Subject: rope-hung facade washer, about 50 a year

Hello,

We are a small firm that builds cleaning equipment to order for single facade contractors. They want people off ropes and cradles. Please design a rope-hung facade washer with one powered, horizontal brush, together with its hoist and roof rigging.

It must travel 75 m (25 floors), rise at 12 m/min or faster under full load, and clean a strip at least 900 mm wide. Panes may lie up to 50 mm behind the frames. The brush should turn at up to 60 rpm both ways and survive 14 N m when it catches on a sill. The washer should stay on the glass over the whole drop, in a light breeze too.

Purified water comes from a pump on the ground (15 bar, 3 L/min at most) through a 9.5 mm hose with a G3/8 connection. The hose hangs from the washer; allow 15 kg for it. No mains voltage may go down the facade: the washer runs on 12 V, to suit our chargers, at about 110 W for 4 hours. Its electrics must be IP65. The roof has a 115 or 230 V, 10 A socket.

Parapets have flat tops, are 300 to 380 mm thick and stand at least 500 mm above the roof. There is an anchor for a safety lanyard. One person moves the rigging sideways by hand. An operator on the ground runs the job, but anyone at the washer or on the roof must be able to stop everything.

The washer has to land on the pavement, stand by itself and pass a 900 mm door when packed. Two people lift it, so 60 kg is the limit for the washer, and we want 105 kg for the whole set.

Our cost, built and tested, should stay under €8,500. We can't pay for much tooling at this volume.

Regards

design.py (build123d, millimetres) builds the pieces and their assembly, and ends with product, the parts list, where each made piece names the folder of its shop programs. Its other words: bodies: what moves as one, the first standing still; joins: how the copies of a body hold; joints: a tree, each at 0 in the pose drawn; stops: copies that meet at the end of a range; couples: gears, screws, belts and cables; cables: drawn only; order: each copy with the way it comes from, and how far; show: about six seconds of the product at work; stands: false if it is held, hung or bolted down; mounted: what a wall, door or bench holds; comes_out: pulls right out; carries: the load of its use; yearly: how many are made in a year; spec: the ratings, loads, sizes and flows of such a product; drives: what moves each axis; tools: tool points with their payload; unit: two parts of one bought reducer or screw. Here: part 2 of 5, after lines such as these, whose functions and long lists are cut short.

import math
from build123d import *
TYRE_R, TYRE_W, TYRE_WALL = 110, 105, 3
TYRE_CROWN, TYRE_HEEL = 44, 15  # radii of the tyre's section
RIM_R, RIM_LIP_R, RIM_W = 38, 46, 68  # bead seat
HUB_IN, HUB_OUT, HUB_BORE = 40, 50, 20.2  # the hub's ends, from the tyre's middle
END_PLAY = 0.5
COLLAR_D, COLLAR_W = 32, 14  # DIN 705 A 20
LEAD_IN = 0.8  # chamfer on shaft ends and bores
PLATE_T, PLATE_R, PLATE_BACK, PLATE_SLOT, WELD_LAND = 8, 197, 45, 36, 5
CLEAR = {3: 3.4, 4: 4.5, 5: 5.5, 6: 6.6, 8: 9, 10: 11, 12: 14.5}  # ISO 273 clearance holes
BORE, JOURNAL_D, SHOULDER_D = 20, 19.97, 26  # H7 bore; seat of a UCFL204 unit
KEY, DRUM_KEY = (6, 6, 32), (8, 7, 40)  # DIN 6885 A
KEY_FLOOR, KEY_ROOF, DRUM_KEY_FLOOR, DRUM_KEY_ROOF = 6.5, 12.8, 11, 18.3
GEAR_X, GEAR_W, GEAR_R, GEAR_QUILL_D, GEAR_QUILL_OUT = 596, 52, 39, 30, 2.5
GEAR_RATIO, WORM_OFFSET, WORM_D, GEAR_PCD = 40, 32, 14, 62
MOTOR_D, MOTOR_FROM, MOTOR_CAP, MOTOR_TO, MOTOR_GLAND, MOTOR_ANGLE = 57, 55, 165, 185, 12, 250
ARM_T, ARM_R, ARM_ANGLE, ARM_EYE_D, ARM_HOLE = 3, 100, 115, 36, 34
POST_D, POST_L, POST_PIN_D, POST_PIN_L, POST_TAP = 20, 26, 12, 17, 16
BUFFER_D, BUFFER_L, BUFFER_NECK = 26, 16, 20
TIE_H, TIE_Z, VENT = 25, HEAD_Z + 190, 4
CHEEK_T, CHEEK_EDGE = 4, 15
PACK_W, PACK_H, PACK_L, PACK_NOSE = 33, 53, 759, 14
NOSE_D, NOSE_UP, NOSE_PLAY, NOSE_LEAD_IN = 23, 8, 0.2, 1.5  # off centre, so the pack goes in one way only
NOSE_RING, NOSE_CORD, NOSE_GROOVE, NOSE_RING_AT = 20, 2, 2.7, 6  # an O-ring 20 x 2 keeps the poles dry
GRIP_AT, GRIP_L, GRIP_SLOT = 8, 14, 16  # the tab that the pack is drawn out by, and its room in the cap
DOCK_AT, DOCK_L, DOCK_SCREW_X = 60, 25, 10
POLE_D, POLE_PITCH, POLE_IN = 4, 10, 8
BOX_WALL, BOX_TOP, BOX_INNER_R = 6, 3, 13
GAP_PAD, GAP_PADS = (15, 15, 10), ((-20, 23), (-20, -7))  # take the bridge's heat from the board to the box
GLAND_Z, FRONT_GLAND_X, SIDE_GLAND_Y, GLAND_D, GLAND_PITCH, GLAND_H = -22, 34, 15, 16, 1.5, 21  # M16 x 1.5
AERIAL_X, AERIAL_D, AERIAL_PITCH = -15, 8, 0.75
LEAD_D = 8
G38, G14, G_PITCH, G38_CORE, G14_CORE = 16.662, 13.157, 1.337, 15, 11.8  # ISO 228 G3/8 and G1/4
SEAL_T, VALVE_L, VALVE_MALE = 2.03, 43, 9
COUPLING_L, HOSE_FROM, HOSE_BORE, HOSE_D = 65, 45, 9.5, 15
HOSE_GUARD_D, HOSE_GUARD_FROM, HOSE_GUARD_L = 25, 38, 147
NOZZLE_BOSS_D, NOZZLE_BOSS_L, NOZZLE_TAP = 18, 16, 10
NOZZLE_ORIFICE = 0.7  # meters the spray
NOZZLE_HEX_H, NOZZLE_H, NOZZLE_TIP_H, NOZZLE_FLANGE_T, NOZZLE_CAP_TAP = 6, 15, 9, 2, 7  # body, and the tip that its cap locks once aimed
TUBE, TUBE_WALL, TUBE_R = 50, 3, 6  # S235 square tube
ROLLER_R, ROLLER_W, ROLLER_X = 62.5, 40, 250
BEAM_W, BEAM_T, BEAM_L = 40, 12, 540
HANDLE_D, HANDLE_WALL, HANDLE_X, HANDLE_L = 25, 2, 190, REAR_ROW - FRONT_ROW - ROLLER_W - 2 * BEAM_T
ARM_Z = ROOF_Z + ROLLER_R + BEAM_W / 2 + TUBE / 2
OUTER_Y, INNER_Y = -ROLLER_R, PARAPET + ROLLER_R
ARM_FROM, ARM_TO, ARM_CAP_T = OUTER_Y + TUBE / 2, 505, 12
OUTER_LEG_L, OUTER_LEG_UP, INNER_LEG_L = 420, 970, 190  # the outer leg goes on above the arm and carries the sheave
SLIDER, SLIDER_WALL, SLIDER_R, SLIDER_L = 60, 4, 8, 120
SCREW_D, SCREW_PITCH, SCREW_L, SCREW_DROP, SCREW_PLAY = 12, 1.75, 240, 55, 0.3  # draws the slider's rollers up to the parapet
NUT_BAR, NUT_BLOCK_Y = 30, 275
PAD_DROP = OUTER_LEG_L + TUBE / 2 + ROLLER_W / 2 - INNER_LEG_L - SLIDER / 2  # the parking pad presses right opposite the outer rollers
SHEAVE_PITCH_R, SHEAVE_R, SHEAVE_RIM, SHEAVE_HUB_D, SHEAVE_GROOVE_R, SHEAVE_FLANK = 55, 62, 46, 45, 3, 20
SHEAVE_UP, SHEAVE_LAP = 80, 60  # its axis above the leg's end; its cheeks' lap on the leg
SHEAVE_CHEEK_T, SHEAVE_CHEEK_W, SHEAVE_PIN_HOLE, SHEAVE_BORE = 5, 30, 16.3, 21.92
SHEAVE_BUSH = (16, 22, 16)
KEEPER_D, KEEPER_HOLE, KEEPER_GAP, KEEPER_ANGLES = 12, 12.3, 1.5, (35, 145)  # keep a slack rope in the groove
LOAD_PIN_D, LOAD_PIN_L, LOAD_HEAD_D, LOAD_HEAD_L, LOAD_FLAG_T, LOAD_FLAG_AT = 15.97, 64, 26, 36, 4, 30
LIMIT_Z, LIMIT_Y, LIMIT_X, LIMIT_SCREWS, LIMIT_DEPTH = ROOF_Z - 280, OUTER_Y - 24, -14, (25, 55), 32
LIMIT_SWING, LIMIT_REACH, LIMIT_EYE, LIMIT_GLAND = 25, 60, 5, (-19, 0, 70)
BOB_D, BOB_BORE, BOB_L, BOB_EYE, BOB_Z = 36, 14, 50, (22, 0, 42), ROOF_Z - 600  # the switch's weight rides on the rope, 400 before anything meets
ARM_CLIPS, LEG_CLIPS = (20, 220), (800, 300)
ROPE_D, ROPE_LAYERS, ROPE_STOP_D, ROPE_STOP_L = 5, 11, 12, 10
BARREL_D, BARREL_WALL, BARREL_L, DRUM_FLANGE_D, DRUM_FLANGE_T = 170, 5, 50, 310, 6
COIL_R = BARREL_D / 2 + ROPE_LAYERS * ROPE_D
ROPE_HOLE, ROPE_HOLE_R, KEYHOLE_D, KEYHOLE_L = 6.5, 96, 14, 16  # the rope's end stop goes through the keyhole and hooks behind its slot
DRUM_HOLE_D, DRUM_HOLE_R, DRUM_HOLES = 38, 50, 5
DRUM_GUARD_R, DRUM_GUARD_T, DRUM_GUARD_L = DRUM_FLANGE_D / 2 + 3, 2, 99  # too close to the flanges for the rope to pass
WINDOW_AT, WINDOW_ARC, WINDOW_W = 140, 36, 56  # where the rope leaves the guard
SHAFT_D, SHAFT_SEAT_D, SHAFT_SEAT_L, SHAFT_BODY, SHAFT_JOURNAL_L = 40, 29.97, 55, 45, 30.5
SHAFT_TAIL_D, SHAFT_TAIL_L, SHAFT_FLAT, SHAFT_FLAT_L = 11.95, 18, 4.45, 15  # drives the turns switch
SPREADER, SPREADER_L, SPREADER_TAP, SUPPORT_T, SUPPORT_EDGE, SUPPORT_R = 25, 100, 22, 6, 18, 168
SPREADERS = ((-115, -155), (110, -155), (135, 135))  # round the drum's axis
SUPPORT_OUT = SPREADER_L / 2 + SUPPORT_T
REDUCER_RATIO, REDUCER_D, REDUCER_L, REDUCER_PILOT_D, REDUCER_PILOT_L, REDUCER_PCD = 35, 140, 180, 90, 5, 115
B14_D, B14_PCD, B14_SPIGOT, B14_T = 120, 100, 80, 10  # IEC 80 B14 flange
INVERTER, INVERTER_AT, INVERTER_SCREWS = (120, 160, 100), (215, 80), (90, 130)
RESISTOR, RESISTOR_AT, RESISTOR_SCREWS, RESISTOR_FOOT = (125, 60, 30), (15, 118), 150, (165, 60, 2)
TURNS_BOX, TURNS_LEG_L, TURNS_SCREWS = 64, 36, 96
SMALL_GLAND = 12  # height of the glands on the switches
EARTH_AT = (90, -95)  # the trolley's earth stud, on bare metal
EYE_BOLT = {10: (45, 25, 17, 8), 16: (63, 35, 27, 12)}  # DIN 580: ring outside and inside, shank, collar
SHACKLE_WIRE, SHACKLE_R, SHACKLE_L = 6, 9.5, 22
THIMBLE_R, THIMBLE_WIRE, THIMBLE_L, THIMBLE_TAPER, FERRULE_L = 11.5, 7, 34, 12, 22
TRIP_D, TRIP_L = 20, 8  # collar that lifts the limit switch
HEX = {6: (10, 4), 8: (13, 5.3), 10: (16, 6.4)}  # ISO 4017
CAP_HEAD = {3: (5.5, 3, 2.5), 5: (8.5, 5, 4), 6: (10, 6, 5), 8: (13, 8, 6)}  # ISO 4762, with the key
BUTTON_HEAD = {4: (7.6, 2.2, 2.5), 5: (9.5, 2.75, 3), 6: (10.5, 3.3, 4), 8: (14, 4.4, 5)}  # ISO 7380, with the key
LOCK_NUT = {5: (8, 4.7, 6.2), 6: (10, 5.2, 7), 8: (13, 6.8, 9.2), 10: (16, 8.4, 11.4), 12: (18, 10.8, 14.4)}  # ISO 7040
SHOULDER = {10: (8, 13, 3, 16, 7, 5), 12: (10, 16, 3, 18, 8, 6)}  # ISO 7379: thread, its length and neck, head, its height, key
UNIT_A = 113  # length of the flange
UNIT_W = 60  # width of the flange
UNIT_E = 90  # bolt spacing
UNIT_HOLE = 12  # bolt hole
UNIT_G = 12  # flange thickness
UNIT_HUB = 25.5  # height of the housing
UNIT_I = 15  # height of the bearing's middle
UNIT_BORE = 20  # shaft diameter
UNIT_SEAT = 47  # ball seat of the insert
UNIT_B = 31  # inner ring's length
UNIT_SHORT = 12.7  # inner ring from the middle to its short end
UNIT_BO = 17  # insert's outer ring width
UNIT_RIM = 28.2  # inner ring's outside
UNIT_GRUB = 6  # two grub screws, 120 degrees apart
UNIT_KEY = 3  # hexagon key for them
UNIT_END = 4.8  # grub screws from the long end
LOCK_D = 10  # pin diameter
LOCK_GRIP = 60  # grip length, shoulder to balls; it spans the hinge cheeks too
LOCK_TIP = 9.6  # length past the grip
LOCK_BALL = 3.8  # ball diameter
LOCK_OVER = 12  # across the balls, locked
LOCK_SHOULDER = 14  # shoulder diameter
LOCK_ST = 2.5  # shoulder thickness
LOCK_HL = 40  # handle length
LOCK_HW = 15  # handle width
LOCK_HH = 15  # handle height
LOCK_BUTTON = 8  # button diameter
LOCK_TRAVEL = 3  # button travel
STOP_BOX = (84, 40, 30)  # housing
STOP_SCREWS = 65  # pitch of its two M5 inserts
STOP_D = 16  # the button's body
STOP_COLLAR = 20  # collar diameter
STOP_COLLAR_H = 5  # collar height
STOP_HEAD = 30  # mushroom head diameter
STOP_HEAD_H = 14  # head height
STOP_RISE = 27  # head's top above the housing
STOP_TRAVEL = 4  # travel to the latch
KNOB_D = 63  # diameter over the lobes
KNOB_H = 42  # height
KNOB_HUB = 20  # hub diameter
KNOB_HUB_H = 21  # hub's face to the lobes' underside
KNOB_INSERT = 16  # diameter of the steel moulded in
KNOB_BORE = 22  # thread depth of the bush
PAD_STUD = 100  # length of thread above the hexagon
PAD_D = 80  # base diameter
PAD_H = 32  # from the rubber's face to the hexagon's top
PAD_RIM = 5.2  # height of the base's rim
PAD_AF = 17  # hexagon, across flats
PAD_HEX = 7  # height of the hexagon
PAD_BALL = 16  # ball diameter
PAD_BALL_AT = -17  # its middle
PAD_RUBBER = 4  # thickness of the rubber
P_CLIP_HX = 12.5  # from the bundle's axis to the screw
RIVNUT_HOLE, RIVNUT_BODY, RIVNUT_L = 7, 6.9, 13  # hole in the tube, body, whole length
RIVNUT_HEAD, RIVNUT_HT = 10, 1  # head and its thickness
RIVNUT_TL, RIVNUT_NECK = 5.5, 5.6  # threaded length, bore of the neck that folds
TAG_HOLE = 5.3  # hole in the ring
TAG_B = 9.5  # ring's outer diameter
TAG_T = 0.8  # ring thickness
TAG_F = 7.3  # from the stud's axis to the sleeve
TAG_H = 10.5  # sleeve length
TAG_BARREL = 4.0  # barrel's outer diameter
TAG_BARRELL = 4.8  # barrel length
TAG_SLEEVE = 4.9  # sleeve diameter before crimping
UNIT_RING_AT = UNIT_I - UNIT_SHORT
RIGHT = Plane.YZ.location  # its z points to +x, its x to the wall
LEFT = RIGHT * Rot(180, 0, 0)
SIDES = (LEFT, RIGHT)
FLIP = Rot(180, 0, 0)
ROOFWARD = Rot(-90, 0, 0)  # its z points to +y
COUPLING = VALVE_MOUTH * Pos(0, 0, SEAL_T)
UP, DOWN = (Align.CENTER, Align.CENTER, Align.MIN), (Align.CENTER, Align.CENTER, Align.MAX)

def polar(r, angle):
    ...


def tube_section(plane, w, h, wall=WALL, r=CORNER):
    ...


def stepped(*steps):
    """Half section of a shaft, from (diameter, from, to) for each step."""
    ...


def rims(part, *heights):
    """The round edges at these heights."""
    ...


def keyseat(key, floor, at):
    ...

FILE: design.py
def make_arm_cap():
    """It takes the tie-back eye; its weld is dressed flush, for the slider to pass."""
    with BuildPart() as cap:
        with BuildSketch():
            RectangleRounded(TUBE, TUBE, TUBE_R)
        extrude(amount=ARM_CAP_T)
        Hole(16 / 2)  # M16
    return cap.part


LEG_RIVETS = [(LIMIT_Y - LIMIT_X - OUTER_Y, LIMIT_Z + z - ARM_Z) for z in LIMIT_SCREWS] + [(P_CLIP_HX / 2, z) for z in LEG_CLIPS]


def make_outer_leg():
    """Drawn from the arm's axis."""
    with BuildPart() as leg:
        extrude(tube_section(Plane.XY.offset(OUTER_LEG_UP), TUBE, TUBE, TUBE_WALL, TUBE_R), amount=-OUTER_LEG_UP - TUBE / 2 - OUTER_LEG_L)
        with Locations(*[Pos(-TUBE / 2, y, z) * LEFT for y, z in LEG_RIVETS]):
            Hole(RIVNUT_HOLE / 2, TUBE / 2)
    return leg.part


LEG_SCREW_AT = (SLIDER - TUBE) / 2 - SCREW_DROP


def make_inner_leg():
    with BuildPart() as leg:
        extrude(tube_section(Plane.XY, TUBE, TUBE, TUBE_WALL, TUBE_R), amount=-INNER_LEG_L)
        with Locations(Pos(0, 0, LEG_SCREW_AT) * ROOFWARD):
            Hole(CLEAR[SCREW_D] / 2)
    return leg.part


def make_slider():
    with BuildPart() as slider:
        extrude(tube_section(Plane.XZ, SLIDER, SLIDER, SLIDER_WALL, SLIDER_R), amount=SLIDER_L / 2, both=True)
    return slider.part


def nut_bar(drop):
    """It hangs from its welded end, and is tapped for a hand screw so far down."""
    with BuildPart() as bar:
        Box(NUT_BAR, NUT_BAR, drop + NUT_BAR / 2, align=DOWN)
        with Locations(Pos(0, 0, -drop) * ROOFWARD):
            Hole(SCREW_D / 2)  # M12
    return bar.part


def make_nut_block():
    return nut_bar(SCREW_DROP)


def make_parking_bar():
    return nut_bar(PAD_DROP)


def make_handle():
    with BuildPart() as handle:
        Cylinder(HANDLE_D / 2, HANDLE_L)
        Hole(HANDLE_D / 2 - HANDLE_WALL)
        with Locations(ROOFWARD * Pos(0, 0, HANDLE_D / 2)):
            Hole(VENT / 2, HANDLE_D / 2)
    return handle.part


def make_roller_beam():
    with BuildPart() as beam:
        Box(BEAM_L, BEAM_W, BEAM_T, align=DOWN)
        with GridLocations(2 * ROLLER_X, 0, 2, 1):
            Hole(10 / 2)  # M10
    return beam.part


KEEPERS = [polar(SHEAVE_R + KEEPER_GAP + KEEPER_D / 2, angle) for angle in KEEPER_ANGLES]


def make_sheave_cheek():
    """Drawn round the sheave's axis."""
    (out, up), low = KEEPERS[0], -SHEAVE_UP - SHEAVE_LAP
    side = [(SHEAVE_CHEEK_W / 2, low), (TUBE / 2, -LOAD_FLAG_AT), (out + CHEEK_EDGE, up - CHEEK_EDGE), (out + CHEEK_EDGE, up + CHEEK_EDGE)]
    with BuildPart() as cheek:
        with BuildSketch() as outline:
            Polygon(*side, *[(-x, y) for x, y in side[::-1]], align=None)
            fillet(outline.vertices(), 10)
        extrude(amount=SHEAVE_CHEEK_T)
        Hole(SHEAVE_PIN_HOLE / 2)
        with Locations(*KEEPERS):
            Hole(KEEPER_HOLE / 2)
        with Locations((0, -LOAD_FLAG_AT)):
            Hole(5 / 2)  # M5, for the load pin's flag
    return cheek.part


SHEAVE_HUB_L = TUBE - 2 * END_PLAY
GROOVE_AT = SHEAVE_PITCH_R - ROPE_D / 2 + SHEAVE_GROOVE_R  # middle of the groove's round floor


def make_sheave():
    with BuildPart() as sheave:
        revolve(stepped((SHEAVE_HUB_D, -SHEAVE_HUB_L / 2, SHEAVE_HUB_L / 2), (2 * SHEAVE_R, -SHEAVE_RIM / 2, SHEAVE_RIM / 2)), axis=Axis.Z)
        Hole(SHEAVE_BORE / 2)
        chamfer(rims(sheave, -SHEAVE_HUB_L / 2, SHEAVE_HUB_L / 2), LEAD_IN)
        with BuildSketch(Plane.XZ):
            with BuildLine(Pos(GROOVE_AT, 0)):
                floor = CenterArc((0, 0), SHEAVE_GROOVE_R, 90 + SHEAVE_FLANK, 180 - 2 * SHEAVE_FLANK)
                upper = PolarLine(floor @ 0, SHEAVE_RIM / 2, SHEAVE_FLANK)
                lower = PolarLine(floor @ 1, SHEAVE_RIM / 2, -SHEAVE_FLANK)
                Line(upper @ 1, lower @ 1)
            make_face()
        revolve(axis=Axis.Z, mode=Mode.SUBTRACT)
    return sheave.part


def make_spreader():
    with BuildPart() as bar:
        Box(SPREADER, SPREADER, SPREADER_L)
        with Locations(Pos(0, 0, SPREADER_L / 2), FLIP * Pos(0, 0, SPREADER_L / 2)):
            Hole(10 / 2, SPREADER_TAP)  # M10
            Hole(8.5 / 2, SPREADER_TAP + 4)
    return bar.part


def support(back, middle, holes):
    """Side plate of the winch, drawn round the drum's axis."""
    (front, low), (rear, _), _ = SPREADERS
    edge, r, flat = SUPPORT_EDGE, SUPPORT_R, SUPPORT_R * math.tan(math.pi / 8)
    with BuildPart() as plate:
        with BuildSketch() as outline:
            Polygon((front - edge, low - edge), (rear + edge, low - edge), (r, -flat), *back, (-flat, r), (-r, flat), (-r, -flat), align=None)
            fillet(outline.vertices(), edge - WELD_LAND)
        extrude(amount=SUPPORT_T)
        Hole(middle / 2)
        for d, places in [(CLEAR[10], SPREADERS)] + holes:
            with Locations(*places):
                Hole(d / 2)
    return plate.part


REDUCER_BOLTS = [polar(REDUCER_PCD / 2, 45 + 90 * i) for i in range(4)]
INVERTER_BOLTS = [(INVERTER_AT[0] + i * INVERTER_SCREWS[0] / 2, INVERTER_AT[1] + j * INVERTER_SCREWS[1] / 2) for i in (-1, 1) for j in (-1, 1)]
RESISTOR_BOLTS = [(RESISTOR_AT[0] + s * RESISTOR_SCREWS / 2, RESISTOR_AT[1]) for s in (-1, 1)]
TURNS_BOLTS = [(0, s * TURNS_SCREWS / 2) for s in (-1, 1)]


def make_reducer_support():
    return support([(SUPPORT_R, SUPPORT_R)], REDUCER_PILOT_D + 0.3, [(CLEAR[10], REDUCER_BOLTS), (CLEAR[5], RESISTOR_BOLTS)])


def make_bearing_support():
    end, low = INVERTER_AT[0] + INVERTER[0] / 2, INVERTER_AT[1] - INVERTER[1] / 2
    return support([(end, low), (end, SUPPORT_R)], PLATE_SLOT,
                   [(CLEAR[10], [(-UNIT_E / 2, 0), (UNIT_E / 2, 0)]), (CLEAR[5], [*INVERTER_BOLTS, *TURNS_BOLTS, EARTH_AT])])


def make_drum_guard():
    """A rolled ring; its seam lies on +x, opposite the rope's window."""
    with BuildPart() as guard:
        Cylinder(DRUM_GUARD_R + DRUM_GUARD_T, DRUM_GUARD_L, align=DOWN)
        Hole(DRUM_GUARD_R)
        with BuildSketch(Plane.XY.offset(-SPREADER_L / 2)):
            Polygon((0, 0), *[polar(2 * DRUM_GUARD_R, 180 + s * WINDOW_ARC / 2) for s in (-1, 1)], align=None)
        extrude(amount=WINDOW_W / 2, both=True, mode=Mode.SUBTRACT)
    return guard.part


SHAFT_LEFT, SHAFT_RIGHT = -SUPPORT_OUT - UNIT_RING_AT, SUPPORT_OUT - REDUCER_PILOT_L
SHAFT_END = SHAFT_LEFT - SHAFT_JOURNAL_L - SHAFT_TAIL_L
DRUM_KEY_AT = SHAFT_RIGHT + SHAFT_SEAT_L / 2


def make_drum_shaft():
    left, right = SHAFT_LEFT - SHAFT_JOURNAL_L, SHAFT_RIGHT + SHAFT_SEAT_L
    with BuildPart() as shaft:
        revolve(stepped((SHAFT_TAIL_D, SHAFT_END, left), (JOURNAL_D, left, SHAFT_LEFT), (SHOULDER_D, SHAFT_LEFT, -SHAFT_BODY),
                        (SHAFT_D, -SHAFT_BODY, SHAFT_RIGHT), (SHAFT_SEAT_D, SHAFT_RIGHT, right)), axis=Axis.Z)
        chamfer([*rims(shaft, SHAFT_END, right), max(rims(shaft, left), key=lambda edge: edge.radius)], LEAD_IN)
        with Locations((SHAFT_FLAT, 0, SHAFT_END)):
            Box(SHAFT_TAIL_D, SHAFT_TAIL_D, SHAFT_FLAT_L, align=(Align.MIN, Align.CENTER, Align.MIN), mode=Mode.SUBTRACT)
        extrude(keyseat(DRUM_KEY, DRUM_KEY_FLOOR, DRUM_KEY_AT), amount=DRUM_KEY[1], mode=Mode.SUBTRACT)
    return shaft.part


def make_drum_barrel():
    with BuildPart() as barrel:
        Cylinder(BARREL_D / 2, BARREL_L)
        Hole(BARREL_D / 2 - BARREL_WALL)
    return barrel.part


def make_drum_flange():
    with BuildPart() as flange:
        Cylinder(DRUM_FLANGE_D / 2, DRUM_FLANGE_T, align=UP)
        Hole(SHAFT_D / 2 + 0.15)
        with PolarLocations(DRUM_HOLE_R, DRUM_HOLES):
            Hole(DRUM_HOLE_D / 2)  # these also vent the barrel
        with BuildSketch():
            with Locations((ROPE_HOLE_R, -KEYHOLE_L / 2)):
                SlotCenterToCenter(KEYHOLE_L, ROPE_HOLE, rotation=90)
            with Locations((ROPE_HOLE_R, -KEYHOLE_L)):
                Circle(KEYHOLE_D / 2)
        extrude(amount=DRUM_FLANGE_T, mode=Mode.SUBTRACT)
    return flange.part


# ======== Standard parts

def hexagon(af, start, height):
    """A hexagon with its corners turned off."""
    with BuildPart() as prism:
        with Locations((0, 0, start)):
            Cylinder(0.578 * af, height, align=UP)
        chamfer(prism.edges().filter_by(GeomType.CIRCLE), 0.06 * af)
        with BuildSketch(Plane.XY.offset(start)):
            RegularPolygon(af / 2, 6, major_radius=False)
        extrude(amount=height, mode=Mode.INTERSECT)
    return prism.part


def shank(d, length, start=0):
    with BuildPart() as rod:
        with Locations((0, 0, start)):
            Cylinder(d / 2, length, align=DOWN)
        chamfer(rims(rod, start - length), min(0.12 * d, 0.6))
    return rod.part


def hex_socket(af, top, depth):
    with BuildPart() as socket:
        with BuildSketch(Plane.XY.offset(top)):
            RegularPolygon(af / 2, 6, major_radius=False)
        extrude(amount=-depth)
    return socket.part


def make_hex_bolt(d, length):
    with BuildPart() as bolt:
        add([hexagon(HEX[d][0], 0, HEX[d][1]), shank(d, length)])
    return bolt.part


def make_cap_screw(d, length):
    head, height, key = CAP_HEAD[d]
    with BuildPart() as screw:
        Cylinder(head / 2, height, align=UP)
        chamfer(rims(screw, height), 0.1 * d)
        add(shank(d, length))
        add(hex_socket(key, height, 0.55 * height), mode=Mode.SUBTRACT)
    return screw.part


def make_button_screw(d, length):
    head, height, key = BUTTON_HEAD[d]
    with BuildPart() as screw:
        with BuildSketch(Plane.XZ):
            with BuildLine():
                Polyline((0.65 * key, height), (0, height), (0, 0), (head / 2, 0), (head / 2, 0.15 * height))
                RadiusArc((0.65 * key, height), (head / 2, 0.15 * height), 0.55 * head)
            make_face()
        revolve(axis=Axis.Z)
        add(shank(d, length))
        add(hex_socket(key, height, 0.6 * height), mode=Mode.SUBTRACT)
    return screw.part


def make_set_screw():
    with BuildPart() as screw:
        add(shank(6, 6))
        add(hex_socket(3, 0, 3), mode=Mode.SUBTRACT)
    return screw.part


def make_lock_nut(d):
    af, metal, height = LOCK_NUT[d]
    with BuildPart() as nut:
        Cylinder(0.47 * af, height, align=UP)
        chamfer(rims(nut, height), 0.07 * af)
        add(hexagon(af, 0, metal))
        Hole(d / 2)
    return nut.part


def make_thin_nut(d, af, height):
    with BuildPart() as nut:
        add(hexagon(af, 0, height))
        Hole(d / 2)
    return nut.part


def make_o_ring():
    with BuildPart() as ring:
        Torus((NOSE_RING + NOSE_CORD) / 2, NOSE_CORD / 2)
    return ring.part


def make_sheave_bush():
    with BuildPart() as bush:
        add(make_washer(*SHEAVE_BUSH))
        chamfer(bush.edges().filter_by(GeomType.CIRCLE), LEAD_IN / 2)
    return bush.part


def make_slider_screw():
    return shank(SCREW_D, SCREW_L)


def make_washer(bore, d, thickness):
    with BuildPart() as washer:
        Cylinder(d / 2, thickness, align=UP)
        Hole(bore / 2)
    return washer.part


def make_shoulder_screw(d, length):
    thread, thread_l, neck, head, height, key = SHOULDER[d]
    grip = length + 0.2
    with BuildPart() as screw:
        revolve(stepped((thread - 2, -neck, 0), (d - 0.02, 0, grip), (head, grip, grip + height)), axis=Axis.Z)
        chamfer(rims(screw, grip + height), 0.7)
        add(shank(thread, thread_l - neck, -neck))
        add(hex_socket(key, grip + height, 0.6 * height), mode=Mode.SUBTRACT)
    return screw.part


def make_thumb_screw():
    with BuildPart() as screw:
        Cylinder(10, 4, align=UP)
        chamfer(screw.edges().filter_by(GeomType.CIRCLE), 0.5)
        with PolarLocations(10, 30):
            Box(0.6, 0.6, 4, rotation=(0, 0, 45), align=UP, mode=Mode.SUBTRACT)
        add(shank(5, 12))
    return screw.part


def make_rivet_nut():
    with BuildPart() as nut:
        revolve(stepped((RIVNUT_BODY, RIVNUT_HT - RIVNUT_L, 0), (RIVNUT_HEAD, 0, RIVNUT_HT)), axis=Axis.Z)
        chamfer(rims(nut, RIVNUT_HT - RIVNUT_L), 0.4)
        with Locations((0, 0, RIVNUT_HT)):
            Hole(5 / 2)  # M5
            Hole(RIVNUT_NECK / 2, RIVNUT_L - RIVNUT_TL)
    return nut.part


def make_key(width, height, length):
    with BuildPart() as key:
        with BuildSketch():
            SlotOverall(length, width)
        extrude(amount=height)
        chamfer(key.edges().group_by(Axis.Z)[0] + key.edges().group_by(Axis.Z)[-1], 0.3)
    return key.part


def make_collar():
    with BuildPart() as collar:
        Cylinder(COLLAR_D / 2, COLLAR_W, align=UP)
        chamfer(collar.edges().filter_by(GeomType.CIRCLE), LEAD_IN)
        Hole(BORE / 2)
        with Locations(Pos(0, 0, COLLAR_W / 2) * LEFT * Pos(0, 0, COLLAR_D / 2)):
            Hole(6 / 2, COLLAR_D / 2)  # M6
    return collar.part


def make_r_clip():
    wire, length = 4, 78
    grip, loop, bend, y = (BORE + wire) / 2 + 0.05, 2.4 * wire, 2 * wire, 3.2 * wire
    x = math.sqrt((grip + bend) ** 2 - y ** 2)
    back = -x - math.sqrt((bend + loop) ** 2 - (y - loop) ** 2)
    f, g, tip = loop / (loop + bend), grip / (grip + bend), length + back - loop - wire / 2
    with BuildPart() as clip:
        with BuildLine() as path:
            Line((tip, 0), (back, 0))
            a = TangentArc((back, 0), (back + f * (-x - back), loop + f * (y - loop)), tangent=(-1, 0))
            b = TangentArc(a @ 1, (-g * x, g * y), tangent=a % 1)
            c = TangentArc(b @ 1, (g * x, g * y), tangent=b % 1)
            TangentArc(c @ 1, (x + 0.77 * bend, y - 0.64 * bend), tangent=c % 1)
        with BuildSketch(Plane((tip, 0, 0), z_dir=(-1, 0, 0))):
            Circle(wire / 2)
        sweep(path=path.line)
    return clip.part


def make_eye_bolt(d):
    outer, inner, length, collar_h = EYE_BOLT[d]
    wire = (outer - inner) / 2
    with BuildPart() as bolt:
        add(shank(d, length))
        Cylinder(inner / 2, 0.45 * collar_h, align=UP)
        with Locations((0, 0, 0.45 * collar_h)):
            Cone(0.49 * inner, 0.28 * wire, 0.55 * collar_h, align=UP)
        with Locations(Pos(0, 0, outer / 2) * Rot(90, 0, 0)):
            Torus((outer - wire) / 2, wire / 2)
    return bolt.part


def make_shackle():
    """Drawn round its pin."""
    with BuildPart() as bow:
        with BuildLine(Plane.XZ) as path:
            Line((-SHACKLE_R, 0), (-SHACKLE_R, SHACKLE_L))
            CenterArc((0, SHACKLE_L), SHACKLE_R, 180, -180)
            Line((SHACKLE_R, SHACKLE_L), (SHACKLE_R, 0))
        with BuildSketch(Pos(-SHACKLE_R, 0, 0)):
            Circle(SHACKLE_WIRE / 2)
        sweep(path=path.line)
        with Locations(*[side * Pos(0, 0, SHACKLE_R) for side in SIDES]):
            Cylinder(SHACKLE_WIRE + 0.5, SHACKLE_WIRE + 0.4)
        with Locations(RIGHT):
            Hole(SHACKLE_WIRE / 2 + 0.1)
    return bow.part


SHACKLE_HALF, SHACKLE_BOLT = SHACKLE_R + SHACKLE_WIRE / 2 + 0.2, 35


def make_shackle_pin():
    with BuildPart() as pin:
        add([shank(SHACKLE_WIRE, SHACKLE_BOLT), hexagon(HEX[6][0], 0, HEX[6][1])])
    return pin.part


def make_rope_eye():
    """Thimble, rope, pressed ferrule and trip collar."""
    with BuildPart() as eye:
        with BuildLine(Plane.YZ) as path:
            CenterArc((0, 0), THIMBLE_R, 180 - THIMBLE_TAPER, 180 + 2 * THIMBLE_TAPER)
            PolarLine(polar(THIMBLE_R, 180 - THIMBLE_TAPER), THIMBLE_L, 90 - THIMBLE_TAPER)
            PolarLine(polar(THIMBLE_R, THIMBLE_TAPER), THIMBLE_L, 90 + THIMBLE_TAPER)
        with BuildSketch(path.wire() ^ 0):
            Circle(THIMBLE_WIRE / 2)
        sweep(path=path.wire())
        with BuildSketch(Plane.XY.offset(THIMBLE_L)):
            SlotOverall(18, 10, rotation=90)
        extrude(amount=FERRULE_L)
        with Locations((0, 0, THIMBLE_L + FERRULE_L)):
            Cylinder(TRIP_D / 2, TRIP_L, align=UP)
    return eye.part


def make_rope_coil():
    with BuildPart() as coil:
        Cylinder(COIL_R, BARREL_L)
        Hole(BARREL_D / 2)
        with Locations((ROPE_HOLE_R, 0, BARREL_L / 2)):  # its end is held by a pressed stop behind the flange
            Cylinder(ROPE_D / 2, DRUM_FLANGE_T, align=UP)
            with Locations((0, 0, DRUM_FLANGE_T)):
                Cylinder(ROPE_STOP_D / 2, ROPE_STOP_L, align=UP)
    return coil.part


def make_tube_plug(size, wall, r):
    with BuildPart() as plug:
        with BuildSketch():
            RectangleRounded(size, size, r)
        extrude(amount=5)
        fillet(plug.edges().group_by(Axis.Z)[-1], 1.5)
        extrude(tube_section(Plane.XY, size - 2 * wall - 2, size - 2 * wall - 2, 1.6, 2), amount=-17)
        for z in (-4, -8, -12, -16):  # ribs
            extrude(tube_section(Plane.XY.offset(z), size - 2 * wall + 0.08, size - 2 * wall + 0.08, 1.5, 3), amount=1)
    return plug.part


# ======== Bought units: wheels

def make_tyre():
    with BuildPart() as tyre:
        for skin, mode in ((0, Mode.ADD), (TYRE_WALL, Mode.SUBTRACT)):
            with BuildSketch(Plane.XZ) as section:
                with Locations((RIM_LIP_R + skin, 0)):
                    Rectangle(TYRE_R - RIM_LIP_R - 2 * skin, TYRE_W - 2 * skin, align=(Align.MIN, Align.CENTER))
                fillet(section.vertices().group_by(Axis.X)[-1], TYRE_CROWN - skin)
                fillet(section.vertices().group_by(Axis.X)[0], TYRE_HEEL - skin)
                with Locations((RIM_R, 0)):
                    Rectangle(RIM_LIP_R + 2 * skin - RIM_R, RIM_W - 4 * skin, align=(Align.MIN, Align.CENTER))  # beads
            revolve(axis=Axis.Z, mode=mode)
    return tyre.part


def make_wheel_hub():
    with BuildPart() as hub:
        revolve(stepped((2 * RIM_R, -HUB_IN + 2, HUB_IN - 2), (2 * RIM_LIP_R, -HUB_IN + 2, -RIM_W / 2), (2 * RIM_LIP_R, RIM_W / 2, HUB_IN - 2),
                        (COLLAR_D + 2, -HUB_IN, HUB_OUT)), axis=Axis.Z)
        Hole(HUB_BORE / 2)
        chamfer(rims(hub, -HUB_IN, HUB_OUT), LEAD_IN)
        for face in (Plane.XY.offset(2), Plane.XY.offset(-2).reverse()):  # cored out between six ribs
            with BuildSketch(face):
                Circle(RIM_R - 4)
                Circle(COLLAR_D / 2 + 1, mode=Mode.SUBTRACT)
                with PolarLocations(0, 3, angular_range=180):
                    Rectangle(2 * RIM_R, 4, mode=Mode.SUBTRACT)
            extrude(amount=HUB_IN, mode=Mode.SUBTRACT)
    return hub.part


def make_roller():
    with BuildPart() as roller:
        revolve(stepped((30, 0, ROLLER_W), (92, 18, 22)), axis=Axis.Z)
        with Locations((0, 0, ROLLER_W / 2)):
            add(make_washer(91, 99, 32).moved(Pos(0, 0, -16)))
            with PolarLocations(30, 6):
                Box(33, 3, 24)
        Hole(12.1 / 2)
    return roller.part


def make_roller_tread():
    with BuildPart() as tread:
        with Locations((0, 0, ROLLER_W / 2)):
            Cylinder(ROLLER_R, 32)
        fillet(tread.edges().filter_by(GeomType.CIRCLE), 5)
        Hole(99 / 2)
    return tread.part


# ======== Bought units: brush gearmotor and battery

WORM_AXIS = Pos(0, -WORM_OFFSET, GEAR_W / 2) * RIGHT
GEAR_BOLTS = [polar(GEAR_PCD / 2, ARM_ANGLE - MOTOR_ANGLE + 90 * i) for i in range(4)]


def make_gear_case():
    with BuildPart() as case:
        Cylinder(GEAR_R, GEAR_W, align=UP)
        fillet(case.edges().filter_by(GeomType.CIRCLE), 2)
        add(WORM_AXIS * revolve(stepped((34, -45, MOTOR_FROM), (MOTOR_D, MOTOR_FROM - 10, MOTOR_FROM)), axis=Axis.Z, mode=Mode.PRIVATE))
        add(WORM_AXIS * revolve(stepped((8.1, -40, MOTOR_FROM), (WORM_D + 2, -18, 18)), axis=Axis.Z, mode=Mode.PRIVATE), mode=Mode.SUBTRACT)
        revolve(stepped((GEAR_QUILL_D + 0.1, 0, GEAR_W), (52, GEAR_W / 2 - 7.2, GEAR_W / 2 + 7.2)), axis=Axis.Z, mode=Mode.SUBTRACT)
        with Locations(*[Pos(x, y) * FLIP for x, y in GEAR_BOLTS]):
            Hole(6 / 2, 12)  # M6
    return case.part


def make_gear_wheel():
    with BuildPart() as wheel:
        revolve(stepped((GEAR_QUILL_D, -GEAR_QUILL_OUT, GEAR_W + GEAR_QUILL_OUT), (2 * WORM_OFFSET - WORM_D - 1, GEAR_W / 2 - 7, GEAR_W / 2 + 7)), axis=Axis.Z)
        Hole(BORE / 2)
        Box(KEY_ROOF, KEY[0], 4 * GEAR_W, align=(Align.MIN, Align.CENTER, Align.CENTER), mode=Mode.SUBTRACT)
    return wheel.part


def make_brush_motor():
    with BuildPart() as can:
        revolve(stepped((MOTOR_D, MOTOR_FROM, MOTOR_CAP)), axis=Axis.Z)
        revolve(stepped((8.1, MOTOR_FROM, MOTOR_CAP), (37, MOTOR_FROM + 15, MOTOR_CAP - 20)), axis=Axis.Z, mode=Mode.SUBTRACT)
    return can.part


def make_brush_motor_cap():
    with BuildPart() as cap:
        revolve(stepped((MOTOR_D, MOTOR_CAP, MOTOR_TO)), axis=Axis.Z)
        fillet(rims(cap, MOTOR_TO), 6)
        add(hexagon(15, MOTOR_TO, MOTOR_GLAND))
        revolve(stepped((8.1, MOTOR_CAP, MOTOR_TO - 5), (LEAD_D, MOTOR_TO, MOTOR_TO + MOTOR_GLAND)), axis=Axis.Z, mode=Mode.SUBTRACT)
    return cap.part


def make_brush_armature():
    with BuildPart() as armature:
        revolve(stepped((8, -39.8, MOTOR_TO - 5.2), (WORM_D, -15, 15), (36, MOTOR_FROM + 17, MOTOR_CAP - 22)), axis=Axis.Z)
    return armature.part


def make_buffer():
    with BuildPart() as buffer:
        Cylinder(BUFFER_D / 2, BUFFER_L)
        fillet(buffer.edges().filter_by(GeomType.CIRCLE), 2.5)
        add(make_washer(BUFFER_NECK, 2 * BUFFER_D, ARM_T).moved(Pos(0, 0, -ARM_T / 2)), mode=Mode.SUBTRACT)
        Hole(POST_PIN_D / 2)
    return buffer.part

def make_battery():
    with BuildPart() as pack:
        with BuildSketch():
            RectangleRounded(PACK_W, PACK_H, 4)
        extrude(amount=PACK_L)
        chamfer(pack.edges().group_by(Axis.Z)[0], 1)
        with Locations((0, NOSE_UP)):
            Cylinder(NOSE_D / 2, PACK_NOSE, align=DOWN)
        chamfer(rims(pack, -PACK_NOSE), 1)
        add(make_washer(NOSE_RING, 2 * NOSE_D, NOSE_GROOVE).moved(Pos(0, NOSE_UP, -NOSE_RING_AT - NOSE_GROOVE / 2)), mode=Mode.SUBTRACT)
        with Locations(Pos(0, NOSE_UP, -PACK_NOSE) * FLIP), GridLocations(0, POLE_PITCH, 1, 2):
            Hole(POLE_D / 2, POLE_IN)
        with Locations((0, -GRIP_AT, PACK_L)):
            Box(20, 4, GRIP_L - 4, align=UP)
            with Locations(Pos(0, 0, GRIP_L - 4) * RIGHT):
                Cylinder(4, 20)
    return pack.part


def make_battery_dock():
    with BuildPart() as dock:
        with BuildSketch():
            RectangleRounded(PACK_W, PACK_H, 2)
        extrude(amount=-DOCK_L)
        with Locations((0, NOSE_UP)):
            CounterSinkHole((NOSE_D + NOSE_PLAY) / 2, (NOSE_D + NOSE_PLAY) / 2 + NOSE_LEAD_IN, PACK_NOSE + 0.5, 50)
            with GridLocations(0, POLE_PITCH, 1, 2):
                Hole(POLE_D / 2)
        with Locations(Pos(0, -PACK_H / 2, -DOCK_L / 2) * Rot(90, 0, 0)), GridLocations(2 * DOCK_SCREW_X, 0, 2, 1):
            Hole(4 / 2, 10)  # M4 inserts
    return dock.part


def make_dock_contact():
    with BuildPart() as contact:
        add(shank(POLE_D, DOCK_L - PACK_NOSE + POLE_IN + 3, POLE_IN - PACK_NOSE))
    return contact.part


# ======== Bought units: glands and water fittings

def make_gland():
    with BuildPart() as gland:
        revolve(stepped((17.3, 5, GLAND_H)), axis=Axis.Z)
        fillet(rims(gland, GLAND_H), 3.5)
        add([shank(GLAND_D, BOX_WALL), hexagon(18, 0, 5), hexagon(18, 6, 7.4)])
        Hole(4.5)
    return gland.part


def make_gap_pad():
    with BuildPart() as pad:
        Box(*GAP_PAD, align=UP)
    return pad.part


def make_aerial():
    with BuildPart() as aerial:
        Cylinder(5, 50, align=UP)
        fillet(rims(aerial, 50), 4)
        add([shank(AERIAL_D, BOX_WALL), hexagon(13, 0, 4)])
    return aerial.part


def make_valve_body():
    with BuildPart() as body:
        add(RIGHT * revolve(stepped((20, VALVE_MALE - VALVE_L / 2, VALVE_L / 2)), axis=Axis.Z, mode=Mode.PRIVATE))
        with Locations(RIGHT):
            add([hexagon(21, VALVE_MALE - VALVE_L / 2, 5), hexagon(21, 10, 11.5), shank(G38, VALVE_MALE, VALVE_MALE - VALVE_L / 2)])
        Cylinder(5, 16.7, align=UP)
        with Locations(Pos(VALVE_L / 2, 0, 0) * RIGHT):
            Hole(G38 / 2, 9.5)
            Hole(8 / 2)
        Sphere(5.75, mode=Mode.SUBTRACT)
        Cylinder(2.6, 27, align=UP, mode=Mode.SUBTRACT)
    return body.part


def make_valve_handle():
    with BuildPart() as handle:
        Sphere(5.6)
        Cylinder(2.5, 18, align=UP)
        with Locations(RIGHT):
            Hole(8 / 2)
        with BuildSketch(Plane.XY.offset(17)):
            Circle(5)
            SlotOverall(24, 5.5)
        extrude(amount=10)
        fillet(handle.faces().sort_by(Axis.Z)[-1].edges(), 0.8)
    return handle.part


def make_coupling_plug():
    with BuildPart() as plug:
        revolve(stepped((12, 7, 27)), axis=Axis.Z)
        add([shank(G38, VALVE_MALE), hexagon(21, 0, 7)])
        Hole(7.2 / 2)
    return plug.part


def make_coupling_socket():
    with BuildPart() as socket:
        revolve(stepped((26, 9, 30), (20, 30, COUPLING_L)), axis=Axis.Z)
        add(make_washer(HOSE_BORE, HOSE_D, COUPLING_L).moved(Pos(0, 0, HOSE_FROM)), mode=Mode.SUBTRACT)  # between tail and crimped ferrule
        chamfer(rims(socket, 9), 1.5)
        add(hexagon(22, 30, HOSE_GUARD_FROM - 30))
        Hole(7.2 / 2)
        with Locations(FLIP):
            Hole(12 / 2, 27)
    return socket.part


def make_hose_guard():
    with BuildPart() as guard:
        with Locations((0, 0, HOSE_GUARD_FROM)):
            Cone(HOSE_GUARD_D / 2, HOSE_D / 2 + 2, HOSE_GUARD_L, align=UP)
        Cylinder(HOSE_D / 2, HOSE_GUARD_FROM + HOSE_GUARD_L, align=UP, mode=Mode.SUBTRACT)
        Cylinder(20 / 2, COUPLING_L, align=UP, mode=Mode.SUBTRACT)  # grips the ferrule
    return guard.part


def make_hose():
    with BuildPart() as hose:
        revolve(stepped((HOSE_D, HOSE_FROM, COUPLING.position.Z)), axis=Axis.Z)
        Cylinder(HOSE_BORE / 2, COUPLING.position.Z, align=UP, mode=Mode.SUBTRACT)
    return hose.part


def make_screw_plug():
    with BuildPart() as plug:
        Cylinder(11, 3, align=UP)
        chamfer(rims(plug, 3), 0.5)
        add(shank(G38, 12))
        add(hex_socket(8, 3, 7.5), mode=Mode.SUBTRACT)
    return plug.part


def make_nozzle():
    with BuildPart() as nozzle:
        Cylinder(G38 / 2, NOZZLE_H, align=UP)
        add([shank(G14, NOZZLE_TAP), hexagon(19, 0, NOZZLE_HEX_H)])
        Hole(8 / 2)  # the strainer lies in here
    return nozzle.part


def make_nozzle_tip():
    with BuildPart() as tip:
        revolve(stepped((14.8, 0, NOZZLE_FLANGE_T), (12.6, 0, NOZZLE_TIP_H)), axis=Axis.Z)
        with Locations(Pos(0, 0, NOZZLE_TIP_H) * Rot(45, 0, 0)):
            Box(14, 3, 3, mode=Mode.SUBTRACT)  # the vee spreads the jet along the brush
        with Locations((0, 0, NOZZLE_TIP_H)), GridLocations(0, 14, 1, 2):
            Box(14, 4, 4, align=DOWN, mode=Mode.SUBTRACT)  # flats to aim it by
        Hole(NOZZLE_ORIFICE / 2)
        with Locations(FLIP):
            Hole(6 / 2, NOZZLE_TIP_H - 4)
    return tip.part


def make_nozzle_cap():
    with BuildPart() as cap:
        add(hexagon(22, -NOZZLE_CAP_TAP, NOZZLE_CAP_TAP + 2 * NOZZLE_FLANGE_T))
        revolve(stepped((G38, -NOZZLE_CAP_TAP, NOZZLE_FLANGE_T), (12.8, 0, NOZZLE_TIP_H)), axis=Axis.Z, mode=Mode.SUBTRACT)
    return cap.part


# ======== Bought units: winch drive

BRAKE_FROM, BRAKE_TO, CARRIER_TO = 100, 135, 75
B14_BOLTS = [polar(B14_PCD / 2, 45 + 90 * i) for i in range(4)]
MOTOR_SHAFT_D, MOTOR_SHAFT_L, MOTOR_KEY_TOP = 19, 40, 12
TERMINAL_BOX, TERMINAL_AT = 98, (0, 97, -102)


def make_reducer_case():
    with BuildPart() as case:
        revolve(stepped((REDUCER_PILOT_D, -REDUCER_PILOT_L, 0), (REDUCER_D, 0, BRAKE_FROM)), axis=Axis.Z)
        chamfer(rims(case, -REDUCER_PILOT_L, BRAKE_FROM), 1.5)
        revolve(stepped((50.1, -REDUCER_PILOT_L, SHAFT_SEAT_L), (92, SHAFT_SEAT_L - 0.2, CARRIER_TO + 0.2), (28.1, CARRIER_TO, BRAKE_FROM)), axis=Axis.Z, mode=Mode.SUBTRACT)
        with Locations(*[Pos(x, y) * FLIP for x, y in REDUCER_BOLTS]):
            Hole(10 / 2, 20)  # M10
    return case.part


def make_reducer_brake():
    with BuildPart() as brake:
        revolve(stepped((REDUCER_D - 10, BRAKE_FROM, BRAKE_TO), (B14_SPIGOT - 5, BRAKE_TO, REDUCER_L), (B14_D, REDUCER_L - B14_T, REDUCER_L)), axis=Axis.Z)
        chamfer(max(rims(brake, BRAKE_TO), key=lambda edge: edge.radius), 3)
        with Locations(Pos(0, REDUCER_D / 2 - 20, (BRAKE_FROM + BRAKE_TO) / 2) * ROOFWARD):
            Cylinder(5, 95, align=UP)  # lever of the sprung hand release, at rest
        with Locations((0, 0, REDUCER_L)):
            Hole(B14_SPIGOT / 2 + 0.02, 4)
            Hole(28.1 / 2)
            with Locations(*B14_BOLTS):
                Hole(CLEAR[6] / 2, B14_T)
    return brake.part


def make_reducer_carrier():
    with BuildPart() as carrier:
        revolve(stepped((50, -REDUCER_PILOT_L, SHAFT_SEAT_L), (90, SHAFT_SEAT_L, CARRIER_TO)), axis=Axis.Z)
        revolve(stepped((30, -REDUCER_PILOT_L, SHAFT_SEAT_L - 3), (16, SHAFT_SEAT_L + 4, CARRIER_TO)), axis=Axis.Z, mode=Mode.SUBTRACT)
        with Locations((0, 0, SHAFT_SEAT_L - 3)):
            Box(DRUM_KEY_ROOF, DRUM_KEY[0], 2 * SHAFT_SEAT_L, align=(Align.MIN, Align.CENTER, Align.MAX), mode=Mode.SUBTRACT)
    return carrier.part


def make_reducer_sun():
    with BuildPart() as sun:
        revolve(stepped((14, SHAFT_SEAT_L + 4.2, CARRIER_TO + 1), (28, CARRIER_TO + 1, REDUCER_L - 4)), axis=Axis.Z)
        with Locations((0, 0, REDUCER_L)):
            Hole(MOTOR_SHAFT_D / 2, MOTOR_SHAFT_L)
            Box(KEY[0], MOTOR_KEY_TOP + 0.3, MOTOR_SHAFT_L, align=(Align.CENTER, Align.MIN, Align.MAX), mode=Mode.SUBTRACT)
    return sun.part


def make_hoist_motor():
    with BuildPart() as housing:
        with BuildSketch(Plane.XY.offset(-42)):
            Circle(68.6)
            with PolarLocations(70, 36):
                Rectangle(15.6, 2.8)
        extrude(amount=-133)
        revolve(stepped((150, -60, -42), (B14_D, -42, 0), (B14_SPIGOT, 0, 3)), axis=Axis.Z)
        with Locations(TERMINAL_AT):
            Box(TERMINAL_BOX, 54, TERMINAL_BOX)
            Box(TERMINAL_BOX - 10, 40, TERMINAL_BOX - 10, align=(Align.CENTER, Align.MAX, Align.CENTER))
            with Locations((0, 23, 0)):
                Box(TERMINAL_BOX + 4, 8, TERMINAL_BOX + 4)
            with Locations(Pos(-TERMINAL_BOX / 2, 0, 0) * LEFT):
                add(hexagon(22, 0, 15))  # gland
        with Locations(*B14_BOLTS):
            Hole(6 / 2, 12)  # M6
        Hole(MOTOR_SHAFT_D / 2 + 0.1)
    return housing.part


def make_hoist_motor_cowl():
    with BuildPart() as cowl:
        revolve(stepped((156, -237, -175)), axis=Axis.Z)
        fillet(rims(cowl, -237), 8)
        revolve(stepped((147, -234, -175)), axis=Axis.Z, mode=Mode.SUBTRACT)
        with BuildSketch(Plane.XY.offset(-237)):  # air grille
            for r in (56, 47, 38, 29, 20):
                Circle(r + 3)
                Circle(r - 3, mode=Mode.SUBTRACT)
            with PolarLocations(0, 3):
                Rectangle(156, 6, mode=Mode.SUBTRACT)
            Circle(MOTOR_SHAFT_D / 2 + 1)  # the shaft's end stands in here, for the crank
        extrude(amount=4, mode=Mode.SUBTRACT)
    return cowl.part


def make_hoist_motor_shaft():
    with BuildPart() as shaft:
        revolve(stepped((MOTOR_SHAFT_D, -236, MOTOR_SHAFT_L), (31, -218, -193)), axis=Axis.Z)
        chamfer(rims(shaft, MOTOR_SHAFT_L), 1)
        add(hex_socket(8, -224, 12), mode=Mode.SUBTRACT)  # takes the crank
        with Locations((0, 0, MOTOR_SHAFT_L / 2)):
            Box(KEY[0], MOTOR_KEY_TOP, 30, align=(Align.CENTER, Align.MIN, Align.CENTER))
        with Locations((0, 0, -206)), PolarLocations(34, 7):  # fan
            Box(44, 3, 24)
    return shaft.part


INVERTER_GLANDS = {"earth": (-39, 28), "resistor": (-13, 28), "brake": (13, 28), "motor": (39, 28),
                   "turns": (-39, 72), "load": (-13, 72), "limit": (13, 72), "mains": (39, 72)}
INVERTER_GLAND_L = 15


def make_inverter():
    """Drawn from its back; the glands and the mains inlet point down."""
    width, height, depth = INVERTER
    with BuildPart() as box:
        Box(width, height, depth, align=UP)
        fillet(box.edges().filter_by(Axis.Z), 8)
        fillet(box.edges().group_by(Axis.Z)[-1], 4)
        with Locations(*[Pos(x, height / 2, z) * Rot(-90, 0, 0) for x, z in INVERTER_GLANDS.values()]):
            add(hexagon(17, 0, INVERTER_GLAND_L))
        with Locations((0, -30, depth)):
            Cylinder(12, 10, align=UP)  # speed knob
        with Locations((0, 30, depth)):
            Cylinder(11, 12, align=UP)
            with Locations((0, 0, 12)):
                Cylinder(20, 12, align=UP)  # stop button
        with Locations(FLIP), GridLocations(*INVERTER_SCREWS, 2, 2):
            Hole(5 / 2, 12)  # M5
    return box.part


def make_limit_switch():
    """Drawn round the lever's pivot."""
    with BuildPart() as body:
        with Locations((LIMIT_X - 5, 0, -15)):
            Box(30, LIMIT_DEPTH, 85, align=UP)
        fillet(body.edges().filter_by(Axis.Y), 3)
        with Locations(RIGHT):
            Hole(8.1 / 2, 24)
        with Locations(*[Pos(LIMIT_X, 0, z) * Rot(90, 0, 0) for z in LIMIT_SCREWS]):
            Hole(CLEAR[5] / 2)
        with Locations(LIMIT_GLAND):
            add(hexagon(18, 0, SMALL_GLAND))
    return body.part


def make_limit_lever():
    """The weight hangs from its eye and holds the contact shut."""
    with BuildPart() as lever:
        with Locations(Rot(90, 0, 0)):
            Cylinder(3, LIMIT_REACH - LIMIT_EYE, align=UP)
        with Locations(Pos(0, -LIMIT_REACH) * RIGHT):
            Cylinder(LIMIT_EYE + 3, 4)
            Hole(LIMIT_EYE - 1)
        add(RIGHT * revolve(stepped((8, -23.8, 0), (16, -3.8, 6)), axis=Axis.Z, mode=Mode.PRIVATE))
    return lever.part


def make_limit_weight():
    """Its bore passes the rope's end stop, but not the trip collar."""
    with BuildPart() as weight:
        Cylinder(BOB_D / 2, BOB_L, align=UP)
        Hole(BOB_BORE / 2)
        fillet(weight.edges().filter_by(GeomType.CIRCLE), 2)
        with Locations(Pos(BOB_EYE) * ROOFWARD):
            Cylinder(LIMIT_EYE + 2, 4)
            Hole(LIMIT_EYE - 2)
    return weight.part


def make_load_pin():
    """The sheave's axle; a flag keeps it in and clocks it."""
    with BuildPart() as pin:
        with BuildSketch(), Locations((0, LOAD_FLAG_AT / 2)):
            SlotCenterToCenter(LOAD_FLAG_AT, 16, rotation=90)
        extrude(amount=LOAD_FLAG_T)
        with Locations((0, LOAD_FLAG_AT)):
            Hole(CLEAR[5] / 2)
        Cylinder(LOAD_HEAD_D / 2, LOAD_HEAD_L, align=UP)
        add([shank(LOAD_PIN_D, LOAD_PIN_L), hexagon(15, LOAD_HEAD_L, SMALL_GLAND)])
    return pin.part


TURNS_GLAND = Pos(TURNS_BOX / 2, 0, TURNS_LEG_L + TURNS_BOX / 2) * RIGHT


def make_turns_switch():
    """It stands on two legs over the drum's bearing."""
    with BuildPart() as case:
        with Locations((0, 0, TURNS_LEG_L)):
            Box(TURNS_BOX, TURNS_BOX, TURNS_BOX, align=UP)
        fillet(case.edges().filter_by(Axis.Z), 8)
        with BuildSketch(Plane.XY.offset(TURNS_LEG_L)):
            SlotCenterToCenter(TURNS_SCREWS, 20, rotation=90)
        extrude(amount=6)
        with Locations(*[Pos(at) * FLIP for at in TURNS_BOLTS]):
            Cylinder(6, TURNS_LEG_L, align=DOWN)
            Hole(5 / 2, 12)  # M5
        revolve(stepped((20.1, TURNS_LEG_L, TURNS_LEG_L + SHAFT_TAIL_L + 2.2)), axis=Axis.Z, mode=Mode.SUBTRACT)
        with Locations(TURNS_GLAND):
            add(hexagon(18, 0, SMALL_GLAND))
    return case.part


def make_turns_switch_shaft():
    with BuildPart() as quill:
        Cylinder(20 / 2, SHAFT_TAIL_L + 2, align=UP)
        with BuildSketch():
            Circle(12 / 2)
            split(bisect_by=Plane.YZ.offset(SHAFT_FLAT + 0.05), keep=Keep.BOTTOM)
        extrude(amount=SHAFT_TAIL_L, mode=Mode.SUBTRACT)
    return quill.part


def make_braking_resistor():
    with BuildPart() as resistor:
        Box(*RESISTOR, align=UP)
        with Locations((0, 0, RESISTOR[2])), GridLocations(0, 8, 1, 7):
            Box(RESISTOR[0], 4, 3, align=DOWN, mode=Mode.SUBTRACT)  # ribs
        Box(*RESISTOR_FOOT, align=UP)
        with GridLocations(RESISTOR_SCREWS, 0, 2, 1):
            Hole(CLEAR[5] / 2)
    return resistor.part


def make_earth_tag():
    with BuildPart() as terminal:
        with BuildSketch():
            Circle(TAG_B / 2)
            with Locations((TAG_F / 2 - 0.1, 0)):
                Rectangle(TAG_F - 0.2, 0.85 * TAG_BARREL)  # the neck, which runs into the barrel
            Circle(TAG_HOLE / 2, mode=Mode.SUBTRACT)
        extrude(amount=TAG_T)
        with BuildSketch(Plane.YZ.offset(TAG_F - 0.8)), Locations((0, TAG_BARREL / 2)):
            Circle(TAG_BARREL / 2)
            Circle(TAG_BARREL / 2 - TAG_T, mode=Mode.SUBTRACT)
        extrude(amount=TAG_BARRELL)
    return terminal.part


def make_earth_tag_sleeve():
    with BuildPart() as sleeve:
        with BuildSketch(Plane.YZ.offset(TAG_F)), Locations((0, TAG_BARREL / 2)):
            Circle(TAG_SLEEVE / 2)
            Circle(TAG_BARREL / 2 + 0.03, mode=Mode.SUBTRACT)
        extrude(amount=TAG_H)
    return sleeve.part


# ======== Catalogue units

def make_unit_housing():
    with BuildPart() as housing:
        with BuildSketch():
            Circle(UNIT_W / 2)
            with Locations((-UNIT_E / 2, 0), (UNIT_E / 2, 0)):
                Circle((UNIT_A - UNIT_E) / 2)
            make_hull()
        extrude(amount=UNIT_G)
        fillet(housing.edges().group_by(Axis.Z)[-1], 1.5)
        with Locations((0, 0, UNIT_G)):
            Cone(UNIT_W / 2 - 2, 0.46 * UNIT_W, UNIT_HUB - UNIT_G, align=UP)
        with Locations(Pos(0, 0, (UNIT_G + UNIT_HUB) / 2 + 1) * Rot(0, 0, -50) * Rot(0, 90, 0)):  # the grease nipple
            Cylinder(3.5, UNIT_W / 2 + 4, align=UP)
            Cylinder(2.2, UNIT_W / 2 + 8, align=UP)
        with Locations((0, 0, UNIT_I)):
            Sphere(UNIT_SEAT / 2 + 0.05, mode=Mode.SUBTRACT)  # the insert swivels in this seat
        with Locations((0, 0, UNIT_I / 2)):
            Box(UNIT_SEAT + 0.1, UNIT_BO + 0.6, UNIT_I, mode=Mode.SUBTRACT)  # the insert goes in here, turned on edge
        Cylinder(0.43 * UNIT_W, 0.7 * UNIT_G, mode=Mode.SUBTRACT)  # the back is hollow
        with Locations((-UNIT_E / 2, 0), (UNIT_E / 2, 0)):
            Cylinder(UNIT_HOLE / 2, 3 * UNIT_G, mode=Mode.SUBTRACT)
    return housing.part


def make_unit_outer_ring():
    with BuildPart() as ring:
        Sphere(UNIT_SEAT / 2)
        Cylinder(UNIT_SEAT, UNIT_BO, mode=Mode.INTERSECT)
        Cylinder(UNIT_RIM / 2 + 0.05, UNIT_BO, mode=Mode.SUBTRACT)
        with Locations((0, 0, -UNIT_BO / 2), (0, 0, UNIT_BO / 2)):
            Cylinder(0.2 * UNIT_RIM + 0.3 * UNIT_SEAT, 2.4, mode=Mode.SUBTRACT)  # the seals lie a little deep
    return Pos(0, 0, UNIT_I) * ring.part


def make_unit_inner_ring():
    with BuildPart() as ring:
        Cylinder(UNIT_RIM / 2, UNIT_B, align=UP)
        chamfer(ring.edges().filter_by(GeomType.CIRCLE), 0.6)
        Cylinder(UNIT_BORE / 2, 3 * UNIT_B, mode=Mode.SUBTRACT)
        for turn in (-100, 20):
            side = Pos(0, 0, UNIT_B - UNIT_END) * Rot(0, 0, turn) * Pos(UNIT_RIM / 2, 0, 0) * Rot(0, 90, 0)
            with Locations(side):
                Cylinder(UNIT_GRUB / 2, 1.6, mode=Mode.SUBTRACT)  # a grub screw, just under the surface
            with BuildSketch(Plane(side)):
                RegularPolygon(UNIT_KEY / math.sqrt(3), 6)
            extrude(amount=-3, mode=Mode.SUBTRACT)
    return Pos(0, 0, UNIT_I - UNIT_SHORT) * ring.part


def make_lock_pin():
    with BuildPart() as pin:
        Cylinder(LOCK_D / 2, LOCK_GRIP + LOCK_TIP, align=DOWN)
        chamfer(pin.edges().sort_by(Axis.Z)[0], 0.15 * LOCK_D)
        Cylinder(LOCK_SHOULDER / 2, LOCK_ST, align=UP)
        Cylinder(LOCK_D / 2, LOCK_ST + LOCK_HH / 2, align=UP)  # the stem, fast in the handle
        side = LOCK_OVER / 2 - LOCK_BALL / 2
        with Locations((side, 0, -LOCK_GRIP - LOCK_BALL / 2), (-side, 0, -LOCK_GRIP - LOCK_BALL / 2)):
            Sphere(LOCK_BALL / 2)
    return pin.part


def make_lock_handle():
    with BuildPart() as handle:
        with BuildSketch(Plane.XY.offset(LOCK_ST)):
            RectangleRounded(LOCK_HL, LOCK_HW, LOCK_HW / 2 - 0.01)
        extrude(amount=LOCK_HH)
        fillet(handle.faces().sort_by(Axis.Z)[-1].edges() + handle.faces().sort_by(Axis.Z)[0].edges(), 1.5)
        with Locations((0, 0, LOCK_ST)):
            Cylinder(LOCK_D / 2, LOCK_HH, mode=Mode.SUBTRACT)
        with Locations((0, 0, LOCK_ST + LOCK_HH)):  # the button's pocket
            Cylinder(LOCK_BUTTON / 2 + 0.15, 2 * (LOCK_TRAVEL + 2.2), mode=Mode.SUBTRACT)
    return handle.part


def make_lock_button():
    with BuildPart() as button:
        with Locations((0, 0, LOCK_ST + LOCK_HH - 2)):
            Cylinder(LOCK_BUTTON / 2, LOCK_TRAVEL + 3, align=UP)
        fillet(button.edges().sort_by(Axis.Z)[-1], 0.6)
    return button.part


def make_star_knob():
    with BuildPart() as knob:
        with BuildSketch(Plane.XY.offset(KNOB_HUB_H)) as star:
            Circle(KNOB_D / 2)
            with PolarLocations(KNOB_D * 0.56, 7):
                Circle(KNOB_D * 0.15, mode=Mode.SUBTRACT)
            fillet(star.vertices(), KNOB_D * 0.06)
        extrude(amount=KNOB_H - KNOB_HUB_H)
        with Locations((0, 0, KNOB_H - KNOB_D * 0.9)):
            Sphere(KNOB_D * 0.9, mode=Mode.INTERSECT)  # domed top
        fillet(knob.faces().sort_by(Axis.Z)[-1].edges(), KNOB_D * 0.03)
        Cylinder(KNOB_HUB / 2, KNOB_HUB_H, align=UP)
        Cylinder(KNOB_INSERT / 2, KNOB_BORE + 1, align=UP, mode=Mode.SUBTRACT)
    return knob.part


def make_star_knob_insert():
    with BuildPart() as insert:
        Cylinder(KNOB_INSERT / 2, KNOB_BORE + 1, align=UP)
        Cylinder(SCREW_D / 2, KNOB_BORE, align=UP, mode=Mode.SUBTRACT)
    return insert.part


def make_parking_screw():
    with BuildPart() as stud:
        with Locations(FLIP):
            add([shank(SCREW_D, PAD_STUD), hexagon(PAD_AF, 0, PAD_HEX)])
        with Locations((0, 0, PAD_BALL_AT)):
            Sphere(PAD_BALL / 2)
            Cylinder(PAD_BALL * 0.29, -PAD_HEX - PAD_BALL_AT, align=UP)
    return stud.part


def make_parking_pad():
    sole, top = PAD_RUBBER - PAD_H, PAD_BALL_AT + PAD_BALL * 0.24  # the socket closes over the ball and holds it
    with BuildPart() as base:
        with BuildSketch(Plane.XZ):
            Polygon((0, sole), (PAD_D / 2, sole), (PAD_D / 2, sole + PAD_RIM), (PAD_BALL * 0.85, top - PAD_BALL * 0.2), (PAD_BALL * 0.72, top), (0, top), align=None)
        revolve(axis=Axis.Z)
        fillet(rims(base, sole + PAD_RIM), PAD_RIM * 0.4)
        with Locations((0, 0, sole)):
            Cylinder(PAD_D / 2 - 1, PAD_RUBBER, align=DOWN)
        with Locations((0, 0, PAD_BALL_AT)):
            Sphere(PAD_BALL / 2 + 0.1, mode=Mode.SUBTRACT)
    return base.part


STOP_GLAND = Pos(STOP_BOX[0] / 2, 0, -STOP_BOX[2] / 2) * RIGHT
STOP_INSERTS = [Pos(s * STOP_SCREWS / 2, 0, -STOP_BOX[2]) * FLIP for s in (-1, 1)]


def make_stop_body():
    """Drawn from the housing's top."""
    with BuildPart() as body:
        with BuildSketch():
            RectangleRounded(*STOP_BOX[:2], 8)
        extrude(amount=-STOP_BOX[2])
        fillet(body.edges().group_by(Axis.Z)[-1], 3)
        Cylinder(STOP_COLLAR / 2, STOP_COLLAR_H, align=UP)
        fillet(body.edges().group_by(Axis.Z)[-1], 1.2)
        with Locations((0, 0, STOP_COLLAR_H)):
            Cylinder(0.41 * STOP_D + 0.15, 2 * STOP_TRAVEL + 2, mode=Mode.SUBTRACT)  # the head's stem slides here
        with Locations(STOP_GLAND):
            add(hexagon(15, 0, SMALL_GLAND))
        with Locations(*STOP_INSERTS):
            Hole(5 / 2, 10)  # M5
    return body.part


def make_stop_head():
    with BuildPart() as head:
        with Locations((0, 0, STOP_RISE - STOP_HEAD_H / 2)):
            Cylinder(STOP_HEAD / 2, STOP_HEAD_H)
        fillet(head.edges().group_by(Axis.Z)[-1], 0.5 * STOP_HEAD_H)
        fillet(head.edges().group_by(Axis.Z)[0], 1.5)
        with Locations((0, 0, STOP_COLLAR_H - 0.8)):
            Cylinder(0.41 * STOP_D, STOP_RISE - STOP_COLLAR_H - 2, align=UP)
        with BuildSketch(Plane.XY.offset(STOP_RISE)):  # arrows that show the way to turn
            for a in (0, 120, 240):
                SlotArc(CenterArc((0, 0), 0.19 * STOP_HEAD, a, 60), 0.035 * STOP_HEAD)
                with Locations(Location((0.19 * STOP_HEAD * math.cos(math.radians(a)), 0.19 * STOP_HEAD * math.sin(math.radians(a)), 0), (0, 0, a + 30))):
                    RegularPolygon(0.07 * STOP_HEAD, 3)
        extrude(amount=-0.7, mode=Mode.SUBTRACT)
    return head.part
